We run formulation labs for clients, partly on their premises, and we build and maintain our own equipment. Weighing powders by hand is what slows us down. I'd like you to design an automated powder dosing station, twenty a year. It holds sixteen powders, half a litre of each, and weighs recipes into 30 mL vials. Single doses run from 10 mg to 100 g, read to 0.1 mg and landing within 1 mg. After the powder, a vial may get either of two liquids, be stirred, capped and put in an ultrasonic bath, all without a person touching it. The vials are 28 mm across and 55 tall. Their push-in caps are 32 mm across and need up to 70 N. Load at least 36 vials at a time; about six of them get capped. Whatever carries the vials should manage 0.5 kg, because other holders will follow.

It stands on an island bench 1.8 m square, under an extraction hood 1.1 m above the bench top, and the bench takes 350 kg. Our standard control cabinet sits below and supplies 48 V and 24 V. Operators must see powder levels and blockages at a glance, and whatever the powder runs through must come off for washing. If the power fails or someone hits the stop, nothing may sag and no vial may drop. Our technicians repair these on site with hand tools, so I don't want a sealed machine that its maker can discontinue.

Aim for €60,000 a station in parts and machining. We have a good job shop, and suppliers for castings, mouldings, sheet metal, printing, profiles, forgings, turned parts, rubber, laboratory glass and coatings.

# The design

**What one vial goes through**

A vial leaves a rack, stands on a balance under each powder of its recipe, and may then visit liquid, stirrer, press and bath. The hard numbers are 1 mg at the balance, 70 N at the press and 0.5 kg in the hand. A full vial of powder weighs far less than that.

**One balance, sixteen dispensers**

A balance under every hopper would need no moving hoppers, but sixteen 0.1 mg balances at a few thousand euros each would use up most of the €60,000. So there is one balance, and the powders come to it.

A straight row of sixteen blocks, each 86 mm wide, is 1.4 m long and would sweep about twice that, too much for a 1.8 m bench. Two stacked tiers fail on height: a dispenser is 356 mm from outlet to knob, and the single-tier station is already 940 mm high. A single ring remains, with hoppers at 430 mm radius and outlets at 488 mm.

The ring runs on an open slewing bearing, because a fixed column must stand inside it to hold the dispenser drives. The radius follows from those drives. The feed drive starts at about 315 mm radius and is 235 mm long, so it reaches nearly to the centre.

**A milligram out of half a litre**

Each hopper is glass, so its level and any blockage are visible. Below it, an acetal screw turns in a glass barrel that falls 12° outward to an upright outlet. The screw moves π/4 × (13.2² − 7²) × 4.15 = 408 mm³ a turn. At 1 g/mL, 1 mg is about 0.9° of turn, so the screw runs first and then steps. At 90 rpm it delivers 37 mL a minute.

Powder bridges over a narrow throat, so a stainless comb stirs the hopper, with a finger reaching down to 4 mm above the screw.

**Drives that let go**

Motors on every dispenser would mean 32 of them, and wires on a turning ring. Instead, two fixed slides serve whichever dispenser stands in front: one lowers a blade into the stirrer's slotted knob, the other pushes a blade into the screw's. Each blade is sprung by 8 mm, so it can land across the slot and drop in within half a turn. The ring carries no wire, and this choice also serves the cost aim.

**Reaching in under the outlets**

The outlet ends 10 mm above the vial, so no vertical gantry axis can come down there; the hand must reach in level. A fixed arm in the middle would need about 900 mm to the far corner of the rack. A small arm on a rail with 1,140 mm of travel does it with two 175 mm links.

A bought arm is the sealed machine we are to avoid, so this one is built from catalogue servos, belts and strain wave units. The motors of both links sit in the turret. A crank and push rod work the forearm, and two levelling links through a fan plate keep the wrist level. The links also take the payload's tilting moment: 0.5 kg at 188 mm is 0.92 N m, or 24 N in the top link at its 38 mm lever with the forearm level. With the forearm right down only 14 mm of lever remain, and the force rises to 64 N.

**What each axis needs and gets**

- Rail: about 12 kg at 5 m/s² needs 60 N. The 1.27 N m servo through 18:32 teeth and a 19.1 mm pulley radius gives 118 N before losses, rated 110.
- J1: an estimated 0.6 kg m² brought to 300°/s in 0.5 s needs 6.3 N m, against the 22 of its larger size 17 unit.
- J2: about 1.9 kg beyond the elbow at 175 mm needs 3.3 N m, against 7.8.
- J3: about 1.5 kg at the wrist needs 2.6 N m, against 7.8.
- J4: about 0.01 kg m² to full speed in 0.1 s needs 0.5 N m, against 1.8.
- Jaws: two fingers at 20 N with a friction of 0.4 hold 16 N; 0.5 kg weighs 4.9 N.
- Carousel: about 10 kg m² to 22.5°/s in 0.5 s needs 8 N m plus friction, against 15. The gearbox's 10 arcmin of play, divided by 490/24, moves an outlet by only 0.07 mm.
- Press: 70 N at the cap. The vial stands 40 mm beside the guide rods, which loads the ends of the 25 mm bushes with 70 × 40 / 25 = 112 N each; a friction of 0.1 adds 22 N, and the moving beam weighs 3 N. That makes 95 N, against 100 rated and 200 for a short push.

At 300°/s the J2 and J3 motors turn at 50 × 80 × 32/26 = 4,920 rpm, below their 6,000. Crossed roller bearings in the reducers carry the links directly.

**The other stations**

The rack has 48 places at 40 mm pitch: 40 vials and 8 caps. Two peristaltic pumps feed two needles over a cup with a magnetic stirrer. The press lifts a vial against a plain chuck. A 4 L ultrasonic tank takes a 48-place grid.

**Making twenty a year**

The deck is 20 mm aluminium: 1.6 × 1.4 × 0.02 × 2,700 = 121 kg. In steel it would weigh 352 kg, more than the bench carries.

Moulds and casting patterns don't pay at this volume. Most flat pieces are laser cut from 6061 and drilled, blocks with fitted seats are milled, and round pieces are turned. The arm's covers are printed in PA12, which allows their bulged shape without a tool. Driver case and bath housing are bent from 1.5 mm steel with open corners. The rail body and cover are 6063 profiles; both guide seats are milled after sawing. Dowels place many of the pieces that set the arm's and dispensers' alignment.

Bought are the motors, reducers, guides, bearings, belts, balance, pumps, gripper, tank and glass.

**Cables and tubes**

A drag chain behind the rail feeds the arm. Three leads of 6, 6 and 5 mm pass J1 inside a 16 mm liner, with a loose coil below it to take up the turning. The column carries seven motor drivers in a case with a wiring hatch. Silicone tubes run from the pumps to the needles.

**Assembly and service**

Feet and rail go on the deck first, then the stands, carousel table, ring with its dispensers, column and head, and last the arm. Stirrer lids are built on the bench, and the upper bearing goes in after the shaft, so that no pressing force passes through the balls.

For washing, the lid comes off with its stirrer after two screws, the hopper follows, and the glass feeder slides off the feed screw after one thumb screw. Away from the dosing place, a hairpin clip then pulls out of the feed screw's knob by hand, the knob comes off, and the screw draws outward from its block. The carousel belt has a pinned joint and is changed in place.

**Check against the brief**

*Powder.* Sixteen powders: met. Half a litre of each: only just met, with a hopper filled right up to its lid: about 520 mL less 17 mL of stirrer leaves 503. A wall 0.2 mm thicker costs 6 mL, so the glass must be ordered with 62.4 mm as its least bore. Reading to 0.1 mg: met by the balance. Landing within 1 mg, and the 10 mg dose: to be tested. The balance shares its deck with the machinery and has only a low draught ring, so everything else must stand still while it settles. The hood's draught doesn't stop, so weighing must be tried with the extraction running, and a taller shield, with an opening for the hand and vial, drawn if the reading drifts. The outlets have no shutter; the screw turns back after each dose, and stray grains remain a risk. A 100 g dose is missed for most powders: the vial holds 29 mL, so only powder above 3.4 g/mL fits. The balance itself has the capacity. A question for the buyer: may such a dose be split over several vials, four at 1 g/mL, or is a larger vial wanted, with new seats at every station?

*Vials.* Loading 36: met, with 40. Six caps: met, with 8. Liquids, stirring and bath: provided, results to be tested; a vial that is to be stirred must be loaded with a stir bar in it. Cap force: met for a short push, 95 N against 200. That takes nearly all of the drive's rated 100 N, and the friction in it is a guess, so 70 N on the cap is to be measured. Payload: met for the holding torques above; full speed with 0.5 kg is to be tested.

*Room.* Footprint: met, about 1,610 × 1,560 mm, with the carousel overhanging the deck's rear. Turning freely, the arm would reach more than 400 mm past the front edge, so J1 turns only through 160° on the stations' side, and the controller keeps arm, hand and load within 50 mm of the deck's front and sides. The bench leaves (1,800 − 1,610) / 2 = 95 mm at each side. Guarding: missed. A fence of clear panels with interlocked doors on the safety relay must enclose the whole station, and the model doesn't have it. Still to be worked out are its frame, its doors for loading and washing, its room beside the liquid bottles and under the hood, and panels that stand a blow from the arm if the controller's limit fails. With 8 L of powder and 4 L of bath water at 1 g/mL, the bench has 350 − 270 − 12 = 68 kg left for the fence, and less with heavier powders. Height: met, about 940 mm under a hood at 1,100. Mass: met without the fence, estimated at 270 kg empty and 282 filled, of 350. Supply at 48 V and 24 V: not shown until the currents are summed and compared with the cabinet's ratings. The cabinet must also house the rail's servo driver and the safety relay with its contactors.

*Stop and power loss.* Met by design, to be tested: J2, J3 and the gripper have brakes, and the lead screws lock themselves. The rail has no holding brake, but it is level. The stop button on the carriage moves about and would be out of reach behind a fence, so a second one of the same kind comes in the box. It is screwed to the bench's front edge and wired straight to the cabinet below, with its two contacts in series with the first one's. The model and its parts list have only the first one, so the second must still be added to the order.

*Visibility and washing.* Visibility: met. Washing: met for lid, stirrer, hopper, glass feeder and feed screw, though a hopper must be run empty before its glass comes off. A spring pin in the feed screw's knob would have to be driven out first, and the screw would be cleaned in place between powders; the hairpin clip needs no tool.

*Repair.* Met for the arm's drives. Its link bearings are pressed or bonded in, so a worn one is changed together with its link. The toothed slewing ring, the glass and the two profiles are made to order, so we should stock spares.

*Cost.* Not costed; a priced parts list must be set against the €60,000 before release. One balance, two shared dispenser drives and almost no tooling serve it.

Two more limits are mine. The gripper's cable doesn't follow J4 through its whole turn, so taught moves must respect it. The spindle motors can peak at 2 N m, so the feed screw's driver is set to 1 and the stirrer's to 0.45. If all of that lands on the tip of one long comb tooth, 450 / 26 = 17 N bends the tooth over 17 mm with about 195 MPa, just below yield at about 205. That leaves nothing for repeated jams, so the comb must go from 1.5 to 2 mm sheet, which brings it to 110 MPa. The finger in the throat is weaker still and, as drawn, bends under about 7 N at its tip. The stirrer's setting doesn't protect it, as 450 / 2.5 = 180 N could act there. So the finger must be made far stronger, or get a slipping joint of its own set below 7 × 2.5 = 17.5 N mm, and then be tried in the stickiest powders before release.

design.py (build123d, millimetres) builds the pieces and their assembly, and ends with product, the parts list, where each made piece names the folder of its shop programs. Part 1 of 6:

FILE: design.py
"""Powder dosing station: sixteen dispensers on a carousel over a balance, served by a four-axis arm on a rail."""

import math
from functools import cache
from typing import NamedTuple

from build123d import *


X, Y, Z = Vector(1, 0, 0), Vector(0, 1, 0), Vector(0, 0, 1)
CUT = Mode.SUBTRACT
BOTH = (-1, 1)
LEAD_IN, SLIP, TIGHT, DRIVEN = 0.4, 0.02, 0.01, 0.02  # a sliding fit's play, and the interference of a bearing seat and of a dowel
DRILLED = 0.1  # the play of two dowels that both go into round holes

# ISO metric screws
PITCH = {3: 0.5, 4: 0.7, 5: 0.8, 6: 1, 8: 1.25, 10: 1.5, 16: 1}
TAP_DRILL = {3: 2.5, 4: 3.3, 5: 4.2, 6: 5, 8: 6.8, 10: 8.5, 16: 15}
CLEARANCE = {2.9: 3.4, 3: 3.4, 4: 4.5, 5: 5.5, 6: 6.6, 8: 9}
COUNTERBORE = {2.9: 6.5, 3: 6.5, 4: 8, 5: 10, 6: 11}
CAP_HEAD = {3: 5.5, 4: 7, 5: 8.5, 6: 10, 8: 13}
CAP, SUNK, BUTTON, GRUB, TAPPING, DOWEL = "ISO4762", "ISO10642", "ISO7380", "ISO4026", "TAPPING", "ISO2338"


class Screws(NamedTuple):
    """A set of like screws: their heads bear at the spots, and they pass grip of metal along way before their thread holds."""
    m: float
    length: float
    way: Vector
    spots: list
    grip: float
    head: str = CAP
    sink: float = 0

    def moved(self, place):
        return self._replace(way=turned(place, self.way), spots=[point(place, p) for p in self.spots])

    def seen_from(self, place):
        return self.moved(place.inverse())

    def along(self, distance):
        return [Vector(p) + self.way * distance for p in self.spots]

    @property
    def tight(self):
        """The hole that holds a dowel."""
        return round(self.m - DRIVEN, 3)

    @property
    def easy(self):
        """The hole that a dowel slides into."""
        return round(self.m + SLIP, 3)

    def reversed(self, more, length):
        """Screws in the same holes, from the far side of so much more metal."""
        return self._replace(length=length, way=-self.way, spots=self.along(self.grip + more), grip=self.grip + more)


class Reducer(NamedTuple):
    """A hollow strain wave unit: the diameters of its body, flange, output, pilot, bore and input shaft, its body's height over its seat, its two bolt circles' radii and its pulley's teeth."""
    d: float
    flange: float
    output: float
    pilot: float
    bore: float
    shaft: float
    high: float
    flange_r: float
    output_r: float
    teeth: int

    @property
    def screws(self):
        return Screws(3, 12, Z, circle(self.flange_r, 8, -5, 22.5), 5)

    @property
    def output_screws(self):
        return Screws(3, 12, -Z, circle(self.output_r, 6, REDUCER_OUT + 6, 30), 6)

    @property
    def dowel(self):
        return dowels(4, 12, -Z, [(self.output_r, 0, REDUCER_OUT)], 6)


def dowels(d, length, way, spots, held):
    """A set of dowels at spots on a parting face: pressed so deep into one piece, they stand out along way into the other."""
    return Screws(d, length, way, [Vector(p) - way * held for p in spots], held, DOWEL)


def point(place, p):
    return (place * Pos(Vector(p))).position


def turned(place, way):
    return point(place, way) - place.position


def grid(xs, ys, zs):
    return [(x, y, z) for x in xs for y in ys for z in zs]


def pair(half, middle=0):
    return [middle - half, middle + half]


def row(count, pitch, middle=0):
    return [middle + (k - (count - 1) / 2) * pitch for k in range(count)]


def polar(r, degrees):
    return r * math.cos(math.radians(degrees)), r * math.sin(math.radians(degrees))


def circle(r, count, z, start=0):
    return [(*polar(r, start + 360 * k / count), z) for k in range(count)]


def pitch_radius(teeth, pitch):
    return teeth * pitch / (2 * math.pi)


def centres(length, pitch, small, large):
    """Distance between two pulleys under an endless belt."""
    free = length - pitch * (small + large) / 2
    return (free + math.sqrt(free ** 2 - 8 * pitch_radius(large - small, pitch) ** 2)) / 4


# ---------------------------------------------------------------- deck
DECK_W, DECK_D, DECK_T, DECK_CORNER = 1600, 1400, 20, 12
FOOT_H, FOOT_D, FOOT_IN = 30, 66, 43
DECK = Pos(0, 0, FOOT_H + DECK_T)
FEET = grid(pair(DECK_W / 2 - FOOT_IN), (FOOT_IN, DECK_D / 2, DECK_D - FOOT_IN), [-DECK_T]) + grid([0], (330, 1050), [-DECK_T])
STRIP_L, STRIP_W, STRIP_T = 420, 14, 3
STRIPS = [DECK * Pos(x, 570, 0) for x in (-268, -165)]
STRIP_SCREWS = Screws(4, 12, -Z, grid([0], pair(190), [STRIP_T]), STRIP_T, SUNK)
INLET = DECK * Pos(15, 1365, 0)  # connector to the control cabinet
INLET_SCREWS = Screws(5, 16, -Z, grid(pair(52), [0], [5]), 5)
INLET_FACE, EARTH = -22, INLET * Pos(100, 0, 0) * Rot(0, 0, 180)  # earth lead of the deck
EARTH_WASHER, LUG_T = (5.3, 10, 0.6), 0.8  # the washer's teeth bite through the coat
EARTH_SCREW = Screws(5, 12, -Z, [(0, 0, EARTH_WASHER[2] + LUG_T)], EARTH_WASHER[2] + LUG_T)

# ---------------------------------------------------------------- rail
RAIL = DECK * Pos(-19, 130, 0)
RAIL_HALF, RAIL_W, RAIL_FLOOR, RAIL_WALL, RAIL_H, CAP_T = 728, 160, 12, 52, 79, 8
RAIL_END = RAIL_HALF + CAP_T
CARRIAGE_X, CARRIAGE_L, CARRIAGE_BACK, CARRIAGE_TOP = 272, 135, 68, 85
RAIL_TRAVEL = (-600, 540)
BUFFER_D, BUFFER_L, BUFFER_Z, STOP_T, RIB_Z = 21, 18, 46, 20, 58  # buffers, and ribs under the cover
STOP_FROM, STOP_TO = RAIL_TRAVEL[0] - CARRIAGE_L / 2 - BUFFER_L, RAIL_TRAVEL[1] + CARRIAGE_L / 2 + BUFFER_L
GUIDE_L, GUIDE_W, GUIDE_X, GUIDE_Y, GUIDE_H, BLOCK_X, BLOCK_W = 1300, 15, sum(RAIL_TRAVEL) / 2, 42, 28, 35, 34  # size 15 profile rails
SEAT_INSIDE, SEAT_EDGE, SEAT_STOCK, DATUM = 24, 69, 1, (4, 3)  # both guides' seats are milled in one clamping; the rear guide and its blocks lie against datum edges
BLOCK_TOP = RAIL_FLOOR + GUIDE_H
BELT_Z, IDLER_X, DRIVE_X, RAIL_BELT_W, FORK_GAP = 38, -687, 783, 25, 5  # HTD 5M belt and its tensioner
RAIL_TEETH, RAIL_MOTOR_TEETH, RAIL_SHAFT_TEETH, RAIL_SHORT_BELT = 24, 18, 32, 300
RAIL_MOTOR_Z = BELT_Z + centres(RAIL_SHORT_BELT, 5, RAIL_MOTOR_TEETH, RAIL_SHAFT_TEETH)
DRIVE_SEAT = 28 - TIGHT  # M7 for a 6001 bearing
BELT_LAND = {3: 0.38, 5: 0.57}  # a pulley's rim lies so far inside its pitch circle
BELT_T, BELT_SQUEEZE = {3: 1.2, 5: 1.7}, 0.2  # a belt's back, over its teeth
BELT_UNDER = BELT_Z + pitch_radius(RAIL_TEETH, 5) - BELT_LAND[5]
CLAMP_ROOF = BELT_UNDER + BELT_T[5] - BELT_SQUEEZE
CASE_W, CASE_H, CASE_FRONT, CASE_PLATE, CASE_BACK, SHORT_BELT_Y = 78, 162, -84, -33, -21, -43.5
CARRIAGE = RAIL * Pos(CARRIAGE_X, 0, 0)
GUIDES = [Pos(GUIDE_X, y, RAIL_FLOOR) for y in pair(GUIDE_Y)]
BLOCKS = [Pos(p) for p in grid(pair(BLOCK_X), pair(GUIDE_Y), [RAIL_FLOOR])]
STOPS = [Pos(STOP_FROM, -GUIDE_Y, 0), Pos(STOP_TO, -GUIDE_Y, 0) * Rot(0, 0, 180)]
RAIL_SIDE, RAIL_INSIDE = 78, 72
LIMITS = grid((RAIL_TRAVEL[0] - 15, RAIL_TRAVEL[1] + 15), [RAIL_SIDE], [26])  # switches that see the guide blocks, 40 before the buffers
RAIL_SCREWS = Screws(5, 25, -Z, grid(row(6, 260), pair(64.5), [RAIL_FLOOR]), RAIL_FLOOR)
GUIDE_SCREWS = Screws(4, 20, -Z, grid(row(22, 60), [0], [9.7]), 9.7, sink=5.3)
BLOCK_SCREWS = Screws(4, 25, -Z, grid(pair(13), pair(13), [GUIDE_H + 20.5]), 20.5, sink=7.5)
STOP_SCREWS = Screws(5, 35, -Z, grid([-STOP_T / 2], pair(12), [RAIL_FLOOR + 25]), 25, sink=RIB_Z - 2 - RAIL_FLOOR - 25)
CAP_SCREWS = Screws(4, 20, -X, grid([RAIL_END], pair(66), [6]) + grid([RAIL_END], pair(74), [46]), CAP_T, SUNK)
RAIL_COVER_SCREWS = Screws(4, 20, -X, grid([RAIL_END], pair(GUIDE_Y), [74.5]), CAP_T, SUNK)
FORK_SCREWS = Screws(5, 20, X, grid([-RAIL_END], pair(8), [BELT_Z]), CAP_T + FORK_GAP, SUNK)  # they draw the belt tight, and the jack screws lock them
JACK_SCREWS = Screws(4, 12, X, grid([FORK_GAP - RAIL_HALF - 12], [0], pair(8, BELT_Z)), 0, GRUB)
CLAMP_HALF, CLAMP_CHANNEL, CLAMP_GROOVE, CLAMP_TEETH = (32, 22.5), 14.5, (3, 2.2), row(12, 5)  # six teeth of each end of the belt lie in its round grooves
CLAMP_SCREWS = Screws(4, 16, -Z, grid(pair(20), pair(18.5), [CARRIAGE_BACK]), CARRIAGE_BACK - CLAMP_ROOF, SUNK)
DRIVE_BLOCK_SCREWS = Screws(5, 20, X, grid([RAIL_HALF], [26], (24, 50)), CAP_T)
CASE_PLATE_SCREWS = Screws(4, 25, Y, grid(pair(18, DRIVE_X), [CASE_PLATE], (6.5, 67)), CASE_BACK - CASE_PLATE, SUNK)
CASE_SCREWS = Screws(4, 55, Y, grid(pair(32, DRIVE_X), [CASE_FRONT + 4.5], (12, 142)), CASE_PLATE - CASE_FRONT - 4.5, sink=4.5)
OTHER_END = Rot(0, 0, 180)
TO_FRONT, TO_REAR = Rot(90, 0, 0), Rot(-90, 0, 0)  # a part's +Z toward -Y, or toward +Y
RAIL_MOTOR = Pos(DRIVE_X, CASE_BACK, RAIL_MOTOR_Z) * TO_FRONT
RAIL_EARTH = Pos(690, RAIL_SIDE, 26) * TO_REAR
CHAIN_Y, CHAIN_W, CHAIN_H, CHAIN_R, CHAIN_LINK = 260, 40, 36, 49, 30
CHAIN_FIXED, CHAIN_LINKS, CHAIN_WAY = -360, 39, (30, 26)
CHAIN_SCREWS = Screws(5, 16, -Z, grid([CHAIN_FIXED - CHAIN_LINK - 10], pair(14, CHAIN_Y), [4]), 4)

# ---------------------------------------------------------------- motor faces, to their frames' standards
SERVO_60_SCREWS = Screws(5, 16, Z, circle(35, 4, -6, 45), 6)
SERVO_40_SCREWS = Screws(4, 12, Z, circle(23, 2, -5, 45), 5)
NEMA_23_SCREWS = Screws(4, 12, Z, grid(pair(23.57), pair(23.57), [-5]), 5)
SERVO_60_PILOT, SERVO_40_PILOT, NEMA_23_PILOT, PILOT_PLAY = 50, 30, 38.1, 0.1
LEAD_SCREW_L, LEAD, SHAFT_FLAT = 105, 2, 0.5
# A motor with a belt shifts in wide holes to tension it: screws and thick washers on the pulley's side, square nuts that can't turn behind its flange
ARM_WASHER, RAIL_WASHER, INDEX_WASHER = (4.3, 9, 1.6), (5.3, 10, 1.5), (4.3, 16, 2.5)
ARM_SHIFT, RAIL_SHIFT, INDEX_SHIFT, RAIL_MOTOR_SEAT = 1.8, 2, 5, 5.5
ARM_MOTOR_SCREWS = SERVO_40_SCREWS.reversed(8 + ARM_WASHER[2], 20)
RAIL_MOTOR_SCREWS = SERVO_60_SCREWS.reversed(RAIL_MOTOR_SEAT + RAIL_WASHER[2], 20)
INDEX_MOTOR_SCREWS = NEMA_23_SCREWS.reversed(12 + INDEX_WASHER[2], 25)

# ---------------------------------------------------------------- arm: +X forward, z from the foot of its base
ARM = CARRIAGE * Pos(0, 0, CARRIAGE_TOP) * Rot(0, 0, 180)
BASE_HALF, BASE_FLOOR, BASE_WALL, BASE_SEAT, BASE_H = 95, 8, 10, 111, 119
BASE_INSIDE, WALLS = BASE_HALF - BASE_WALL, [Rot(0, 0, a) for a in (0, 180, -90, 90)]  # the two side walls, the front and the rear one
SHOULDER_X, SHOULDER_Z, LINK, CRANK, J4_X = 43.5, 233, 175, 48, 66
LEAN = 17
LEVEL_REAR, LEVEL_FRONT = (-36, 30), (25, 38)  # pivots of the two levelling links, from the main pivots
CHEEK_IN, CHEEK_OUT, TURRET_FOOT, TURRET_FLOOR, TURRET_X = 30, 38, 121, 133, (-76, 58)
FOREARM_HALF, FORK_HALF, EAR_OUT, EAR_R, FAN_IN, FAN_OUT, WRIST_HALF, EYE_R, LINK_T = 6, 8.5, 14, 13.5, 15, 22, 22, 10, 6
FORK_DEEP, ROD_RELIEF = (40, 72), 68  # the upper arm's fork at its rear and front, and its relief for the push rod's foot
ROD_T, ROD_EYE_R, ROD_SHANK = 7, 12.5, (-11.5, -0.5)  # the shank lies behind the eyes, clear of the upper arm when the elbow folds
REDUCER_OUT, REDUCER_BELT, REDUCER_RATIO, PILOT_H, MOTOR_TEETH = 16, -15.5, 80, 3, 26  # drives of J1 to J3
SIZE_14 = Reducer(d=48, flange=66, output=42, pilot=20, bore=14, shaft=20, high=15, flange_r=28.5, output_r=16, teeth=32)  # J2 and J3
SIZE_17 = Reducer(d=60, flange=78, output=50, pilot=26, bore=19, shaft=25, high=9, flange_r=34.5, output_r=20, teeth=36)  # J1, whose bore takes all the arm's leads
MASTER_D, MASTER_R = 3 + SLIP, 36  # a pin through the mastering holes sets each axis to zero
ARM_BELTS, REDUCER_TEETH = {"J1": 216, "J2": 276, "J3": 300}, {"J1": SIZE_17.teeth, "J2": SIZE_14.teeth, "J3": SIZE_14.teeth}
SPAN = {axis: centres(length, 3, MOTOR_TEETH, REDUCER_TEETH[axis]) for axis, length in ARM_BELTS.items()}
SHOULDER = Pos(SHOULDER_X, 0, SHOULDER_Z)
UPPER_ARM = SHOULDER * Rot(0, -LEAN, 0)
ELBOW = Pos(point(UPPER_ARM, (0, 0, LINK)))
WRIST = ELBOW * Pos(LINK, 0, 0)
ROD = SHOULDER * Pos(-CRANK, 0, 0) * Rot(0, -LEAN, 0)
LEVEL_LINK = SHOULDER * Pos(LEVEL_REAR[0], 0, LEVEL_REAR[1]) * Rot(0, -LEAN, 0)
TOP_LINK = ELBOW * Pos(LEVEL_FRONT[0], 0, LEVEL_FRONT[1])
# Each reducer's seat: +Z toward its output, +X toward its motor
REDUCER = {"J1": Pos(0, 0, BASE_SEAT) * Rot(0, 0, 180),
           "J2": SHOULDER * Pos(0, CHEEK_OUT, 0) * TO_FRONT * Rot(0, 0, 197),
           "J3": SHOULDER * Pos(0, -CHEEK_OUT, 0) * TO_REAR * Rot(0, 0, 135)}
MOTOR_SEAT = {"J1": REDUCER_BELT - 23.5, "J2": CHEEK_OUT - CHEEK_IN, "J3": CHEEK_OUT - CHEEK_IN}
ARM_MOTOR = {"J1": REDUCER["J1"] * Pos(SPAN["J1"], 0, MOTOR_SEAT["J1"]),
             "J2": Pos(point(REDUCER["J2"], (SPAN["J2"], 0, MOTOR_SEAT["J2"]))) * TO_REAR,
             "J3": Pos(point(REDUCER["J3"], (SPAN["J3"], 0, MOTOR_SEAT["J3"]))) * TO_FRONT}
BRACKET_Z = BASE_SEAT + MOTOR_SEAT["J1"]
CRANK_SCREWS = Screws(3, 10, -Z, SIZE_14.output_screws.along(2.2), 3.8, sink=3.2)
BASE_SCREWS = Screws(5, 20, -Z, grid(pair(55), pair(76.5), [BASE_FLOOR]), BASE_FLOOR)
BASE_DOWELS = dowels(5, 14, Z, [(-30, -76.5, 0), (30, 76.5, 0)], 8)
BASE_WALL_SCREWS = Screws(4, 16, Z, grid(pair(55), [BASE_HALF - BASE_WALL / 2], [0]), BASE_FLOOR, SUNK)
BASE_LID_SCREWS = Screws(4, 16, -Z, grid(pair(55), [BASE_HALF - BASE_WALL / 2], [BASE_H]), BASE_H - BASE_SEAT, SUNK)
BRACKET_SCREWS = Screws(4, 16, -Z, grid(pair(12, -SPAN["J1"]), pair(27), [BASE_H]), BASE_H - BASE_SEAT, SUNK)
NAME_PLATE_T, HATCH = 1.5, (70, 24, 95)  # a plate on each side closes a hatch to the boards, the belt of J1 and the base's screws
NAME_PLATE_SCREWS = Screws(3, 8, -Y, grid(pair(78), [BASE_HALF + NAME_PLATE_T], [15]), NAME_PLATE_T, BUTTON)
BOARD_W, BOARD_L, BOARD_T, BOARD_PILLAR = 70, 120, 1.6, 10  # supply and brake board
BOARD = Pos(48, 0, BASE_FLOOR + BOARD_PILLAR)
BOARD_SCREWS = Screws(3, 6, -Z, grid(pair(BOARD_W / 2 - 5), pair(BOARD_L / 2 - 5), [BOARD_T]), BOARD_T)
MODULES = [Pos(-26, y, BASE_FLOOR) for y in pair(50)]
MODULE_SCREWS = Screws(3, 8, -Z, grid(pair(32), [0], [2]), 2)
BASE_SOCKETS = [Pos(-BASE_HALF, -24, z) * Rot(0, -90, 0) for z in (24, 50)]
SHELF_TOP, SHELF_OUT, SHELF_DOWN, SHELF_T, SHELF_Y = 80, 80, 40, 5, (-150, -40)  # a stock angle
SHELF = Pos(-BASE_HALF, 0, SHELF_TOP) * Rot(0, 180, 0)
STOP_GLAND, SIDE_WAY_HOLE = (12, 14), 14
SHELF_SCREWS = Screws(4, 12, X, grid([-BASE_HALF - SHELF_T], (-52, -72), [60]), SHELF_T)
STOP_BUTTON = Pos(-149, -70, SHELF_TOP)
STOP_BUTTON_SCREWS = Screws(4, 14, Z, grid([0], pair(13), [-SHELF_T]), SHELF_T)
CHAIN_END, CHAIN_ARM_Y, CHAIN_TOP = 104, RAIL.position.Y - CHAIN_Y, CHAIN_H / 2 + 2 * CHAIN_R - CARRIAGE_TOP
CHAIN_MOVING = ARM.position.X + CHAIN_END + CHAIN_LINK
CHAIN_BEND = (CHAIN_LINKS * CHAIN_LINK - math.pi * CHAIN_R + CHAIN_FIXED + CHAIN_MOVING) / 2
CHAIN_END_SCREWS = Screws(4, 14, -Z, grid([-CHAIN_END - CHAIN_LINK / 2], pair(12, CHAIN_ARM_Y), [SHELF_TOP]), SHELF_T)
LINER_BORE, LINER_R, LINER_L, LINER_NECK, LINER_BARB, LINER_COLLAR = 16, 8.95, 45, 2.7, 0.35, 11.5
LINER_PROFILE = [(LINER_BORE / 2, -LINER_L), (LINER_R - 0.25, -LINER_L), (LINER_R, 1 - LINER_L), (LINER_R, -5.5), (LINER_R + LINER_BARB, -3.5), (LINER_R + LINER_BARB, 0),
                 (LINER_COLLAR, 0), (LINER_COLLAR, 2), (LINER_BORE / 2 + 0.8, 2), (LINER_BORE / 2, 1.2)]
CHEEK_SCREWS = Screws(4, 20, -Y, grid((-60, -26, 42), [CHEEK_OUT], [(TURRET_FOOT + TURRET_FLOOR) / 2]), CHEEK_OUT - CHEEK_IN, SUNK)
CHEEK_DOWELS = dowels(4, 14, Y, grid((-40, 22), [CHEEK_IN], [(TURRET_FOOT + TURRET_FLOOR) / 2]), 8)
COVER_H, COVER_WALL, BULGE_H, PANEL_H = 28, 2.5, 7, 2
COVER_SCREWS = Screws(2.9, 19, -Y, [(-67, CHEEK_OUT + 3, 232), (-67, CHEEK_OUT + 3, 142), (64, CHEEK_OUT + 3, 190)], CHEEK_OUT + 3 - CHEEK_IN, TAPPING, COVER_H + 4)
BOSS_H, PIVOT_BEARING, ROD_BEARING, FAN_BEARING = 2, (5, 13, 4), (6, 19, 6), (6, 17, 9)  # 695, 626 and double-row 30/6 ball bearings, each on a boss
BOSS_D = {5: 7.5, 6: 9.5}
# A fork has two flanged bearings: the near one is pressed in, the far one finds its place as the bolt is tightened and is bonded there
FORK_FLANGE, ELBOW_FLANGE, BOND_GAP, FLANGE_FLOAT = (15, 1), (22, 1.5), 0.04, 0.3
PIVOT_SCREW = Screws(5, 12, -Z, [(0, 0, BOSS_H + PIVOT_BEARING[2])], PIVOT_BEARING[2])
ROD_SCREW = Screws(6, 16, -Z, [(0, 0, BOSS_H + ROD_BEARING[2])], ROD_BEARING[2])
ELBOW_BOLT = Screws(6, 50, -Z, [(0, 0, BOSS_H + FAN_BEARING[2])], FAN_BEARING[2])
# Each pivot stands on the face of the part that holds its screw, with +Z toward the link that holds its bearing
PIVOT = {"rod foot": SHOULDER * Pos(-CRANK, -FAN_IN, 0) * TO_REAR,
         "rod head": ELBOW * Pos(-CRANK, -FOREARM_HALF, 0) * TO_FRONT,
         "level foot": SHOULDER * Pos(LEVEL_REAR[0], CHEEK_IN, LEVEL_REAR[1]) * TO_FRONT,
         "level head": ELBOW * Pos(LEVEL_REAR[0], FAN_OUT, LEVEL_REAR[1]) * TO_REAR,
         "top rear": TOP_LINK * Pos(0, FAN_OUT, 0) * TO_REAR,
         "top front": TOP_LINK * Pos(LINK, WRIST_HALF, 0) * TO_REAR,
         "fan": ELBOW * Pos(0, EAR_OUT, 0) * TO_REAR,
         "elbow near": ELBOW * Pos(0, FOREARM_HALF, 0) * TO_REAR,
         "elbow far": ELBOW * Pos(0, -FOREARM_HALF, 0) * TO_FRONT,
         "wrist near": WRIST * Pos(0, FOREARM_HALF, 0) * TO_REAR,
         "wrist far": WRIST * Pos(0, -FOREARM_HALF, 0) * TO_FRONT}
LINK_Y = FAN_OUT + 1
CLIP, CLIP_AXIS = Pos(-17, LINK_Y, 90) * TO_FRONT, 3.7  # holds the elbow cable on the level link
CLIP_SCREW = Screws(4, 8, -Z, [(11, 0, 2.4)], 2.4, BUTTON)
FOREARM_SCREW = Screws(3, 6, -Y, [(58, FOREARM_HALF, 0)], 0, BUTTON)
HOOD_Z, HOOD_X = 14, (55, 150)
HOOD_SKIRT_Y = -25  # the inside of the hood's far skirt, behind which the tip of the wrist bolt passes
HOOD_SCREWS = Screws(3, 10, -Z, grid((75, 135), [LINK_Y + LINK_T / 2], [HOOD_Z + COVER_WALL]), COVER_WALL, BUTTON)
TOOL_SOCKET = Pos(115, 0, HOOD_Z + COVER_WALL)
WRIST_FOOT, WRIST_FLOOR, WRIST_TOP, WRIST_BACK, WRIST_NOSE, WRIST_SEAM = -31, -23, 48, 41, 88, 12
J4, J4_LEAD_Z = Pos(J4_X, 0, WRIST_FLOOR), 24
J4_SCREWS = Screws(3, 10, Z, grid(pair(14), pair(14), [-4.8]), 4.8, sink=3.2)
WRIST_COVER_SCREWS = Screws(3, 8, -Z, grid([35.5], pair(12), [WRIST_TOP + 2]), 2, BUTTON)
FLANGE_T, ADAPTER_T, GRIPPER_T, JAW_X, GRIP_X, JAW_Y = 10, 6, 28, 68, 122, (5.5, 22)
TOOL = WRIST * Pos(J4_X, 0, WRIST_FOOT - 1) * Rot(0, 0, -90)  # on the face of J4's output, +X along the fingers
GRIPPER_Z = -FLANGE_T - ADAPTER_T
FLANGE_D, FLANGE_RECESS, FLANGE_CIRCLE = 31.5, (16, 5.5), 12.5  # ISO 9409-1-25-4-M4
J4_OUTPUT, ADAPTER_SPIGOT = (19, 1.5), 2.3  # J4's output, and how deep it sits in the flange
FINGER_Z, FINGER_T, FINGER_PIN = GRIPPER_Z - 24, 12, (9, 18.6)
JAW_OPEN = 5
FLANGE_SCREWS = Screws(3, 8, Z, circle(4.75, 4, FLANGE_RECESS[1] - FLANGE_T, 45), FLANGE_T - FLANGE_RECESS[1] - J4_OUTPUT[1])
FLANGE_DOWEL = dowels(2.5, 6, Z, [(6.5, 0, -J4_OUTPUT[1])], FLANGE_SCREWS.grip)
ADAPTER_SCREWS = Screws(4, 12, Z, circle(FLANGE_CIRCLE, 4, GRIPPER_Z, 45), ADAPTER_T, SUNK)
ADAPTER_DOWEL = dowels(4, 10, -Z, [(FLANGE_CIRCLE, 0, -FLANGE_T)], 6)  # pressed into the flange, it clocks the adapter by a radial slot
GRIPPER_SCREWS = Screws(3, 12, -Z, grid(pair(31), pair(12), [-FLANGE_T]), ADAPTER_T)
GRIPPER_DOWELS = dowels(3, 10, -Z, grid(pair(31), [0], [GRIPPER_Z]), ADAPTER_T)
FINGER_SCREWS = Screws(3, 12, -X, grid([JAW_X + 7], (8.6, 14.4), [FINGER_Z + FINGER_T / 2]), 7)

# ---------------------------------------------------------------- carousel: +X toward the dosing place, z from the deck
HUB = DECK * Pos(15, 1050, 0) * Rot(0, 0, -90)
STATION_COUNT, HOPPER_R, OUTLET_R, RING_IN, RING_OUT, TOP_RING_OUT = 16, 430, 488, 335, 408, 385
STEP = 360 / STATION_COUNT
STATIONS = [Rot(0, 0, k * STEP) for k in range(STATION_COUNT)]
LEG_H, LEG_D, PLATE_T, SLEW_H, POST_H, TOP_RING_T = 248, 30, 12, 15, 281, 10
TABLE_TOP = LEG_H + PLATE_T
RING_Z = TABLE_TOP + SLEW_H
POST_Z = RING_Z + PLATE_T
POST_TOP = POST_Z + POST_H
LEGS = circle(300, 6, 0, 30)
SLEW_SPLIT, SLEW_TEETH, INDEX_TEETH, INDEX_SPAN, INDEX_WAY = 358, 490, 24, 518, 135  # slewing ring and its drive
INDEX_BELT_Z = TABLE_TOP + 8.5
INDEX_MOTOR = Rot(0, 0, INDEX_WAY) * Pos(INDEX_SPAN, 0, LEG_H)
INDEX_RATIO, INDEX_SHAFT = 5, 14
HOME_R, HOME_WAY = 400, -107
LEG_SCREWS = Screws(8, 25, -Z, [(x, y, TABLE_TOP) for x, y, _ in LEGS], PLATE_T)
SLEW_SCREWS = Screws(5, 16, -Z, circle(346, 12, TABLE_TOP + 7, 15), 7, BUTTON, 6)  # dowels place the rings; their screws have broad heads over wide holes
SLEW_DOWELS = dowels(5, 16, Z, circle(346, 2, TABLE_TOP), 10)
RING_SCREWS = Screws(5, 20, -Z, circle(374, STATION_COUNT, POST_Z, STEP / 4), PLATE_T, BUTTON)
RING_DOWELS = dowels(5, 16, -Z, circle(374, 2, RING_Z, -STEP / 4), 10)
POST = Rot(0, 0, STEP / 2)
POST_FOOT_SCREWS = Screws(5, 25, Z, grid((348, 394), [0], [RING_Z]), PLATE_T, SUNK)
POST_HEAD_SCREWS = Screws(5, 20, -Z, grid((345, 375), [0], [POST_TOP + TOP_RING_T]), TOP_RING_T, BUTTON)
# a dispenser's hopper, from the top of its block
HOPPER = Pos(HOPPER_R, 0, POST_TOP)
HOPPER_D, HOPPER_WALL, HOPPER_RIM, RIM_SEAT, HOLDER_HALF, HOLDER_H = 66, 1.8, 72, -7.6, 43, 30
LID_T, STEM_D, STEM_TOP, STIRRER_BEARING = 6, 20, 36, (8, 16, 5)  # 688 ball bearings
STIRRER_D, STIRRER_SEAT, STIRRER_FOOT, STEM_BORE = 10, 3, -168, 13.5
COMB_Z, COMB_FINGER, COMB_REACH = (-209, -28), (0.5, 2.5), (13.5, 26)  # the comb's finger turns in the throat 4 above the feed screw; finger and teeth keep 3.8 from the glass
FILL_D, FILL = 18, Pos(*polar(22, 135), LID_T)  # filling port
HOPPER_STEM, FEEDER_SOCKET, SLEEVE = 17, (21, 16, 28), (16.5, 21.5, 12)  # a silicone sleeve lies between stem and socket
KNOB_D, KNOB_H, KNOB_BORE, SLOT_W, SLOT_DEPTH, BLADE_GAP = 28, 30, 15, 4, 9, 3
KNOB_SCREW_Z, KNOB_FLAT, SLOT_LEAD_IN, BLADE_T = 7, 8, 1, 3.2
HOLDER_SCREWS = Screws(5, 20, -Z, grid([-58], pair(25), [TOP_RING_T]), TOP_RING_T, BUTTON)
HOLDER_DOWELS = dowels(4, 14, -Z, grid([-58], pair(36), [0]), 8)
TAG_SCREW = Screws(4, 6, -X, [(HOLDER_HALF, -30, -HOLDER_H / 2)], 0, BUTTON)
LID_SCREWS = Screws(3, 14, -Z, circle(39.5, 2, LID_T, 45), LID_T)
# a dispenser's feeder: +Z along the barrel toward the hub, +X up
FEED_FALL, FEED_Z, BARREL_D, BARREL_BORE, BARREL_END, FEEDER_BLOCK_Z = 12, 348, 20, 14, 66, (42, 84)
BARREL_SEAT, BARREL_RINGS, BARREL_GROOVE = 20.4, (46.5, 61.5), (23.4, 2.5)  # the glass lies in two O-rings
FEED = Pos(HOPPER_R, 0, FEED_Z) * Rot(0, FEED_FALL - 90, 0)
AUGER_D, AUGER_CORE, AUGER_LEAD, AUGER_GROOVE, AUGER_TIP, AUGER_TURNS = 13.2, 7, 5.5, 4.15, -48, 11  # 0.41 mL a turn
AUGER_JOURNAL, AUGER_RING, AUGER_RING_GROOVE = 10, 24, (10.6, 2.5)  # an O-ring keeps the powder from the journal
KNOB_PIN = (3, 20)  # the wire of the feed knob's clip, and the hub that it springs round
AUGER_KNOB, AUGER_RELIEF = FEEDER_BLOCK_Z[1] + 0.3, AUGER_TIP + AUGER_TURNS * AUGER_LEAD
AUGER_END = AUGER_KNOB + KNOB_BORE - 1
AUGER_PROFILE = [(0, AUGER_TIP), (AUGER_D / 2 - 1.6, AUGER_TIP), (AUGER_D / 2, AUGER_TIP + 1.6), (AUGER_D / 2, AUGER_RELIEF - 1), (AUGER_CORE / 2 - 0.1, AUGER_RELIEF - 1), (AUGER_CORE / 2 - 0.1, AUGER_RELIEF + 6), (AUGER_D / 2, AUGER_RELIEF + 6),
                 (AUGER_D / 2, BARREL_END - 0.2), (AUGER_JOURNAL / 2 - 0.05, BARREL_END - 0.2), (AUGER_JOURNAL / 2 - 0.05, AUGER_END - 0.5), (AUGER_JOURNAL / 2 - 0.55, AUGER_END), (0, AUGER_END)]
FEEDER_FOOT, FEEDER_TOE = (344, 406), 8
FEEDER_BLOCK_SCREWS = Screws(5, 20, -Z, grid([399], pair(8), [POST_Z + FEEDER_TOE]), FEEDER_TOE)
FEEDER_BLOCK_DOWELS = dowels(4, 14, Z, grid((351, 381), [0], [POST_Z]), 8)
THUMB_SCREW = Screws(4, 8, -Y, [(0, BARREL_D / 2 + 8, sum(BARREL_RINGS) / 2)], 3)
# column, and the two slides: from the tip of the blade, +Z away from the knob, +X toward the slide's base
COLUMN_Y, COLUMN_X, COLUMN_TOP, HEAD_PLATE_Z = 56, (60, 160), 725, (660, 787)
SLIDE_FACE, SLIDE_BACK, SLIDE_HALF, SLIDE_ENDS, SLIDE_STOPS, SLIDE_SCREW_X = 76, 86, 28, (23, 171), (46, 132), 46
SLIDER_SHELF, SLIDER_Z, SLIDER_BACK, SLIDER_HALF = (36, 44), (56, 92), 63, 20
SLIDER_MIDDLE, SLIDE_MIDDLE = sum(SLIDER_Z) / 2, sum(SLIDE_STOPS) / 2
HEAD = HOPPER * Pos(0, 0, STEM_TOP + KNOB_H + BLADE_GAP) * Rot(0, 0, 180)
FEED_DRIVE = FEED * Pos(0, 0, AUGER_KNOB + KNOB_H + BLADE_GAP) * Rot(0, 0, 180)
SLIDE_MOTOR = Pos(SLIDE_SCREW_X, 0, SLIDE_ENDS[1]) * Rot(180, 0, 0)
SLIDE_SWITCH = Pos(SLIDE_FACE, -18.5, 100)  # sees the guide block from 1 away, once the blade is well clear
HEAD_PLATE_X = HOPPER_R - SLIDE_BACK
WEDGE_Y = 21
SLIDE_SCREWS = Screws(5, 20, X, grid([SLIDE_FACE], pair(WEDGE_Y), (52, 140)), SLIDE_BACK - SLIDE_FACE)
SLIDE_GUIDE_SCREWS = Screws(4, 10, -X, grid([SLIDE_BACK - 4.5], [0], row(3, 25, SLIDE_MIDDLE)), SLIDE_BACK - 4.5 - SLIDE_FACE, sink=4.5)
SLIDER_SCREWS = Screws(3, 25, X, grid([SLIDER_BACK - 22], pair(10), pair(7.5, SLIDER_MIDDLE)), 22, sink=19)
SLIDE_NUT_SCREWS = Screws(3, 40, Z, grid(pair(8, SLIDE_SCREW_X), [0], [SLIDER_Z[0]]), SLIDER_Z[1] - SLIDER_Z[0])
GEAR_MOTOR_SCREWS = Screws(3, 10, Z, circle(14, 4, SLIDER_SHELF[0] + 2, 45), 6, sink=2)
SLIDE_SWITCH_SCREW = Screws(3, 14, X, [(-8, 0, 6)], 8)
# A blade floats in its holder: it gives 8 against a spring, and rocks on its land so that its tip follows a knob 1.5 off the axis
BLADE_HOLDER_D, BLADE_HOLDER_Z, BLADE_BORE, BLADE_BORE_END = 19, (11, 41), 14, 33
BLADE_SHANK, BLADE_LAND, BLADE_L, BLADE_TRAVEL = 12.8, 13.9, 20, 8
BLADE_PIN, BLADE_PIN_Z, BLADE_PIN_SLOT = (3, 18), 15.5, 3.6
SPRING_WIRE, SPRING_D, SPRING_COILS, SPRING_FREE, SPRING_SEAT, SPRING_POCKET = 0.6, 9, 5, 21, 18.5, 9.5  # 2.5 N as fitted, 5.5 N fully in
BLADE_SCREW = Screws(4, 6, -X, [(8.5, 0, 37)], 0, GRUB)
COLUMN_SCREWS = Screws(6, 25, Z, grid((75, 110, 145), [0], [LEG_H]), PLATE_T)
COLUMN_DOWEL = dowels(5, 16, Z, [(128, 0, TABLE_TOP)], 10)
COLUMNS = [Pos(0, y, 0) for y in pair(COLUMN_Y + PLATE_T / 2)]
HEAD_PLATE_SCREWS = Screws(5, 25, -Y, grid([HEAD_PLATE_X - PLATE_T / 2], [COLUMN_Y + PLATE_T], (688, 715)), PLATE_T)
TIE_X, TIE_Z = COLUMN_X[0] - PLATE_T, (270, 580)  # tie plate and motor drivers
TIE_SCREWS = Screws(5, 25, X, grid([TIE_X], [0], (310, 510)), PLATE_T)
WEDGES = [Pos(0, y, 0) for y in pair(WEDGE_Y)]
WEDGE_SCREWS = Screws(5, 25, Z, grid((165, 225), [0], [LEG_H]), PLATE_T)
DRIVERS = [Pos(TIE_X, 0, z) for z in row(7, 40, 410)]
TERMINAL_X, CABLE_WAY_X, SIDE_WAY_X = TIE_X - 84, -48, -31.5
TABLE_EARTH = Pos(CABLE_WAY_X - 80, 0, TABLE_TOP)
DRIVER_SCREWS = Screws(4, 12, X, grid([-3], pair(55), [0]), 3)
SHEET_T, SHEET_R, SHEET_GAP, SHEET_RELIEF = 1.5, 1.5, 0.2, 1
DRIVER_CASE_SIZE = (TIE_Z[1] - TIE_Z[0] + 2 * (SHEET_GAP + SHEET_T), 2 * (COLUMN_Y + PLATE_T + SHEET_GAP + SHEET_T), 120)
DRIVER_CASE = Pos(COLUMN_X[0] - 1 - DRIVER_CASE_SIZE[2], 0, sum(TIE_Z) / 2) * Rot(0, 90, 0)
CABLE_SLOT, SLOT_SIZE = Pos(CABLE_WAY_X + 2.5, 0, TIE_Z[0] - SHEET_GAP - SHEET_T) * Rot(180, 0, 0), (19, 76)
SIDE_WAYS = [Pos(SIDE_WAY_X, -DRIVER_CASE_SIZE[1] / 2, driver.position.Z - 7) * TO_FRONT for driver in DRIVERS[3:5]]
DRIVER_CASE_SCREWS = Screws(3, 8, -Y, grid([TIE_X + 5], [DRIVER_CASE_SIZE[1] / 2], (350, 470)), SHEET_T + SHEET_GAP, BUTTON)
CASE_HATCH, CASE_COVER = (132, 52), (150, 64)  # the drivers are wired through a hatch in the case's back
CASE_COVER_SCREWS = Screws(3, 6, Z, grid(pair(142), pair(40), [-SHEET_T]), SHEET_T, BUTTON)

# ---------------------------------------------------------------- vial table
VIAL_D, VIAL_H, VIAL_SEAT = 28, 55, 28.6
CAP_D, CAP_FLANGE, CAP_PLUG = 32, 5, (26.5, 5)  # push-in caps hang by their flanges in the rack's front row
CAP_BEAD, BEAD_DEPTH = 26.7, 2.5  # the plug's bead snaps into a groove in the vial's mouth, and a capped vial is carried by its cap
TABLE = DECK * Pos(-619, 515, 0)
TABLE_HALF, TABLE_DEEP, TABLE_SIDE, TABLE_LEG, TABLE_H, TABLE_BEAM, FOOT_BAR = 166, 130, 20, (78, 100), 180, (77, 117), 12
TABLE_SIDES = [Pos(x, 0, 0) for x in pair(TABLE_HALF - TABLE_SIDE / 2)]
TABLE_FOOT_SCREWS = Screws(6, 25, -Z, grid([0], pair(122), [FOOT_BAR]), FOOT_BAR)
TABLE_BEAM_SCREWS = Screws(5, 30, -X, grid([TABLE_SIDE / 2], pair(sum(TABLE_LEG) / 2), pair(11, sum(TABLE_BEAM) / 2)), TABLE_SIDE, SUNK)
TABLE_TOP_SCREWS = Screws(5, 25, -Z, grid([0], pair(60), [TABLE_H + PLATE_T]), PLATE_T, SUNK)
RACK_Z, RACK_T, PILLAR_H = TABLE_H + PLATE_T, 5, 30
RACK_PLACES = grid(row(8, 40), row(6, 40), [RACK_Z + RACK_T])
CAP_PLACES = [(x, y, z + PILLAR_H + RACK_T) for x, y, z in RACK_PLACES[::6]]
VIAL_PLACES = [p for p in RACK_PLACES if p not in RACK_PLACES[::6]]
RACK_PILLARS = grid(pair(157), pair(121), [RACK_Z + RACK_T])
RACK_SCREWS = Screws(4, 12, -Z, [(x, y, z + PILLAR_H + RACK_T) for x, y, z in RACK_PILLARS], RACK_T, BUTTON)

# ---------------------------------------------------------------- pump frame
PUMP_FRAME = DECK * Pos(-661, 1014, 0)
FRAME_HALF, FRAME_DEEP, FRAME_T, FRAME_SHELVES = 100, 104, 15, (175, 356)
FRAME_SIDES = [Pos(x, 0, 0) for x in pair(FRAME_HALF - FRAME_T / 2)]
FRAME_FOOT_SCREWS = Screws(6, 25, -Z, grid([0], pair(FRAME_DEEP + 12), [FOOT_BAR]), FOOT_BAR)
FRAME_SHELF_SCREWS = Screws(5, 25, -X, grid([FRAME_T / 2], pair(80), [z + FRAME_T / 2 for z in FRAME_SHELVES]), FRAME_T, SUNK)
PUMPS = [Pos(0, -99, z) for z in (0, FRAME_SHELVES[0] + FRAME_T)]
PUMP_AXIS = (-22, 62)

# ---------------------------------------------------------------- liquid station
LIQUID = DECK * Pos(-276, 575, 0)
LIQUID_HALF, LIQUID_DEEP, LIQUID_SIDE, LIQUID_LEG, LIQUID_H, LIQUID_T, LIQUID_BEAM = 62, 60, 15, (42, 60), 151, 20, (40, 76)
LIQUID_TOP, SPINNER_Y, NOZZLE_Z = LIQUID_H + LIQUID_T, -15, 285
LIQUID_SIDES = [Pos(x, 0, 0) for x in pair(LIQUID_HALF - LIQUID_SIDE / 2)]
LIQUID_FOOT_SCREWS = Screws(6, 25, -Z, grid([0], pair(71), [FOOT_BAR]), FOOT_BAR)
LIQUID_BEAM_SCREWS = Screws(5, 25, -X, grid([LIQUID_SIDE / 2], pair(sum(LIQUID_LEG) / 2), pair(10, sum(LIQUID_BEAM) / 2)), LIQUID_SIDE, SUNK)
LIQUID_TOP_SCREWS = Screws(5, 30, -Z, grid([0], pair(sum(LIQUID_LEG) / 2), [LIQUID_TOP]), LIQUID_T, SUNK)
NOZZLE_ARM_SCREWS = Screws(4, 30, Z, grid((-55, -45), [SPINNER_Y], [LIQUID_H]), LIQUID_T, SUNK)
NOZZLES, NOZZLE_L = grid(pair(5), [SPINNER_Y], [NOZZLE_Z]), 30
NOZZLE_SCREWS = Screws(3, 4, -Y, [(x, y + 5.5, z - 6) for x, y, z in NOZZLES], 0, GRUB)
SPINNER = Pos(0, SPINNER_Y, LIQUID_H)
# Under the closed cup two magnets turn a stir bar in the vial
CUP_FLOOR, ROTOR_D, ROTOR_Z, ROTOR_SHAFT, MAGNET = 34, 24, (9, 31), 21, (6, 3)
MAGNETS = grid([0], pair(7), [ROTOR_Z[1]])
ROTOR_SCREW = Screws(4, 6, -X, [(9.5, 0, 15)], 0, GRUB)

# ---------------------------------------------------------------- balance stand
STAND = DECK * Pos(15, 550, 0)
STAND_HALF, STAND_DEEP, STAND_PLATE, STAND_H, STAND_BEAM, PAN_Y = 118, 175, 6, 84, (20, 70), 12
STAND_ENDS = [Pos(0, y, 0) for y in pair(STAND_DEEP - PLATE_T / 2)]
STAND_PLATE_SCREWS = Screws(6, 20, -Z, grid(pair(138), pair(150), [STAND_PLATE]), STAND_PLATE, BUTTON)
STAND_FOOT_SCREWS = Screws(5, 16, Z, grid(pair(92), [0], [0]), STAND_PLATE, SUNK)
STAND_BEAM_SCREWS = Screws(5, 25, -Y, grid(pair(STAND_HALF - PLATE_T / 2 - 2), [PLATE_T / 2], pair(15, sum(STAND_BEAM) / 2)), PLATE_T, SUNK)
STAND_TOP_SCREWS = Screws(5, 25, -Z, grid(pair(92), [0], [STAND_H + PLATE_T]), PLATE_T, SUNK)
SENSOR_POST_T, SENSOR_Z = 15, 246
SENSOR_M, SENSOR_L, REFLECTOR = 12, 42, (24, 2)  # a clear-object sensor in one post looks through the vial at a reflector on the other
SENSOR_POSTS = [Pos(STAND_HALF, PAN_Y, 0), Pos(-STAND_HALF, PAN_Y, 0) * OTHER_END]
SENSOR_POST_SCREWS = Screws(4, 25, -X, grid([SENSOR_POST_T], pair(7), [STAND_H + PLATE_T / 2]), SENSOR_POST_T, SUNK)
BALANCE_FEET, BALANCE_FOOT_D, FOOT_POCKET = grid(pair(80), pair(135), [0]), 26, 2  # pockets hold the balance's feet
BALANCE = Pos(0, PAN_Y, STAND_H + PLATE_T - FOOT_POCKET)
BALANCE_H, PAN_Z, PAN_R, NEST_SKIRT, NEST_FLOOR, NEST_RIM = 87, 104, 45, 3, 15, 19  # a vial lifted over the rim passes under the outlet with 6 to spare

# ---------------------------------------------------------------- cap press
PRESS = DECK * Pos(255, 480, 0)
PRESS_T, PRESS_HALF, PRESS_SHELF, PRESS_H, PRESS_BEAM, PRESS_ROD_X, PRESS_VIAL_Y, CHUCK_Z = 10, 55, 95, 240, (135, 160), 32, -40, 213
PRESS_SIDES = [Pos(x, 0, 0) for x in pair(PRESS_HALF - PRESS_T / 2)]
PRESS_BASE_SCREWS = Screws(6, 25, -Z, grid(pair(62), pair(40), [PRESS_T]), PRESS_T)
PRESS_FOOT_SCREWS = Screws(4, 20, Z, grid([0], pair(18), [0]), PRESS_T, SUNK)
PRESS_SHELF_SCREWS = Screws(4, 20, -X, grid([PRESS_T / 2], pair(14), [PRESS_SHELF + PRESS_T / 2]), PRESS_T, SUNK)
PRESS_ROD_SCREW = Screws(4, 6, -X, [(PRESS_ROD_X + 11, 0, PRESS_SHELF + PRESS_T / 2)], 0, GRUB)
PRESS_TOP_SCREWS = Screws(4, 20, -Z, grid([0], pair(18), [PRESS_H + PRESS_T]), PRESS_T)
PRESS_NUT_SCREWS = Screws(3, 30, -Z, grid([0], pair(8), [PRESS_BEAM[1]]), PRESS_BEAM[1] - PRESS_BEAM[0])

# The vial stands loose in a vented pocket, with its cap laid on it. The chuck centres the cap and pushes it home, and grips nothing
CHUCK_THREAD, CHUCK_RECESS, PRESS_POCKET, POCKET_LEAD_IN, POCKET_VENT = 17, 2, 8, 1, 8
CHUCK_SCREW = Screws(6, 25, -Z, [(0, PRESS_VIAL_Y, PRESS_H + PRESS_T)], PRESS_T)
PRESS_BOX, PRESS_BOX_T = (pair(28), (108, 168)), 18  # joins the leads of the press's motor and encoder
PRESS_BOX_SCREWS = Screws(4, 25, -X, [(PRESS_T / 2 + PRESS_BOX_T, y, z) for y, z in ((18, 158), (-18, 118))], PRESS_BOX_T)

# ---------------------------------------------------------------- ultrasonic bath
BATH = DECK * Pos(519, 479, 0)
BATH_H, BATH_HOOD_SIZE, TANK, TANK_RIM, GRID_T = 204, (368, 332, 73), (152, 122, 65), 2.5, 2
BATH_TRAY_SIZE = (BATH_HOOD_SIZE[0] - 2 * (SHEET_T + SHEET_GAP), BATH_HOOD_SIZE[1] - 2 * (SHEET_T + SHEET_GAP), 143)
BATH_HOOD = Pos(0, 0, BATH_H) * Rot(180, 0, 0)
GASKET_T, GASKET_SQUEEZE = 2, 0.4  # gasket under the tank's rim
RIM_Z = BATH_H + GASKET_T - GASKET_SQUEEZE
GRID_Z = RIM_Z + TANK_RIM
GRID_PLACES = grid(row(8, 36), row(6, 36), [GRID_Z + GRID_T])
# The tank is filled to 10 under its rim, so a vial on the basket dips 40; a foam mat under the grid holds it down against its buoyancy
BASKET_DROP, MAT_T, MAT_HOLE = 50, 5, VIAL_D - 1
BASKET_HALF, BASKET_PILLARS = (145, 116), grid(pair(108), pair(108), [GRID_Z - BASKET_DROP])
BATH_SCREWS = Screws(5, 12, -Z, grid(pair(160), pair(140), [SHEET_T]), SHEET_T)
BATH_HOOD_SCREWS = Screws(3, 6, -X, grid([BATH_HOOD_SIZE[0] / 2], pair(120), [137]), SHEET_T + SHEET_GAP, BUTTON)
GRID_SCREWS = Screws(3, 12, -Z, grid(pair(100), pair(130), [GRID_Z + GRID_T]), GRID_Z + GRID_T - BATH_H, BUTTON)
BASKET_SCREWS = Screws(4, 8, -Z, [(x, y, GRID_Z + GRID_T) for x, y, _ in BASKET_PILLARS], GRID_T, BUTTON)
GENERATOR = Pos(0, 60, SHEET_T)  # under the tank's floor, away from its rim; screwed through the tray to the deck, which cools it
GENERATOR_SCREWS = MODULE_SCREWS._replace(length=10, grip=MODULE_SCREWS.grip + SHEET_T)
BATH_WAY, CLINCH_HOLE = Pos(80, BATH_TRAY_SIZE[1] / 2, 25) * TO_REAR, 4.2  # cable way
DRAIN_FOOT, DRAIN_D = (-120, 84, RIM_Z - TANK[2]), 16  # the tank drains through a self-closing coupling at the rear
DRAIN = Pos(DRAIN_FOOT[0], BATH_TRAY_SIZE[1] / 2, 35) * TO_REAR
BATH_EARTH, BATH_EARTH_SCREW = Pos(80, 100, SHEET_T) * Rot(0, 0, -90), EARTH_SCREW._replace(grip=EARTH_SCREW.grip + SHEET_T)


# ================================================================ features
def sketch_plane(axis, at):
    """Sketches across X have (y, z), across Y (x, z), across Z (x, y)."""
    return Plane.YZ.offset(at) if axis is X else Plane.XZ.offset(-at) if axis is Y else Plane.XY.offset(at)


def outline(corners, eyes=(), blend=4):
    """A flat outline through corners (u, v) or (u, v, radius), joined to round eyes (u, v, radius) by blends."""
    with BuildSketch() as flat:
        area = sum(a[0] * b[1] - b[0] * a[1] for a, b in zip(corners, corners[1:] + corners[:1]))
        Polygon(*[c[:2] for c in (corners if area > 0 else corners[::-1])], align=None)
        for u, v, *r in corners:
            if r and r[0]:
                fillet(flat.vertices().sort_by_distance((u, v, 0))[0], r[0])
        for u, v, r in eyes:
            with Locations((u, v)):
                Circle(r)
        if eyes:
            face = flat.face()
            fillet([v for v in flat.vertices() if sum(face.is_inside(Vector(v) + Vector(*polar(0.1, a + 1))) for a in range(0, 360, 10)) > 19], blend)
    return flat.sketch


def box(u0, u1, v0, v1, r=0):
    return [(u0, v0, r), (u1, v0, r), (u1, v1, r), (u0, v1, r)]


def mirrored(half):
    """A whole outline from its half at u > 0."""
    return half + [(-c[0], *c[1:]) for c in half[::-1]]


def prism(corners, axis, low, high, eyes=(), blend=4, mode=Mode.ADD):
    extrude(sketch_plane(axis, low) * outline(corners, eyes, blend), amount=high - low, dir=axis, mode=mode)


def block(xs, ys, zs, r=0, mode=Mode.ADD):
    prism(box(*sorted(xs), *sorted(ys), r), Z, *sorted(zs), mode=mode)


def lathe(corners, mode=Mode.ADD):
    """Revolves corners (radius, z) about Z."""
    revolve(Plane.XZ * outline(corners), Axis.Z, mode=mode)


def facing(spots, way):
    return [Location(Plane(origin=p, z_dir=-way)) for p in spots]


def rod(spots, way, d, length, mode=Mode.ADD):
    with Locations(*facing(spots, way)):
        Cylinder(d / 2, length, align=(Align.CENTER, Align.CENTER, Align.MAX), mode=mode)


def drill(spots, way, d, depth):
    rod(spots, way, d, depth, CUT)


def tap(spots, way, m, depth, through=False):
    drill(spots, way, m, depth)
    if not through:
        drill(spots, way, TAP_DRILL[m], depth + 3 * PITCH[m])


def clearance(*sets, depth=None, wide=False):
    """The holes that screws pass through, with their counterbores or countersinks; wide: those of the next size."""
    for s in sets:
        drill(s.spots, s.way, CLEARANCE[s.m + wide], depth or s.grip)
        if s.sink:
            drill(s.spots, -s.way, COUNTERBORE[s.m + wide], s.sink)
        if s.head == SUNK:
            with Locations(*facing(s.spots, s.way)):
                Cone(s.m / 2, 1.12 * s.m, 0.62 * s.m, align=(Align.CENTER, Align.CENTER, Align.MAX), mode=CUT)


def thread(*sets, through=0):
    """The tapped holes that screws go into: blind, or through so much metal."""
    for s in sets:
        tap(s.along(s.grip), s.way, s.m, through or math.ceil(s.length - s.grip + 1.5 * PITCH[s.m]), bool(through))


def pressed(*sets, through=0):
    """The reamed holes that hold dowels: blind, or through so much metal."""
    for s in sets:
        drill(s.along(s.grip), -s.way, s.tight, through or s.grip + 1)


def slipped(pins, through=0, play=SLIP):
    """The holes that dowels slide into."""
    drill(pins.along(pins.grip), pins.way, pins.m + play, through or pins.length - pins.grip + 1)


def slotted(pins, toward=(0, 0, 0), through=0):
    """The slot that a set's last dowel slides into; it points to the pilot, or to the other dowel."""
    spot = pins.along(pins.grip)[-1]
    with BuildSketch(Plane(spot, pins.way.cross(Vector(toward) - spot).cross(pins.way), pins.way), mode=Mode.PRIVATE) as slot:
        SlotOverall(1.5 * pins.m, pins.easy)
    extrude(slot.sketch, amount=through or pins.length - pins.grip + 1, dir=pins.way, mode=CUT)


def hole_and_slot(pins, through=0):
    slipped(pins._replace(spots=pins.spots[:1]), through)
    slotted(pins, pins.spots[0], through)


def everywhere(screws, places):
    return [screws.moved(place) for place in places]
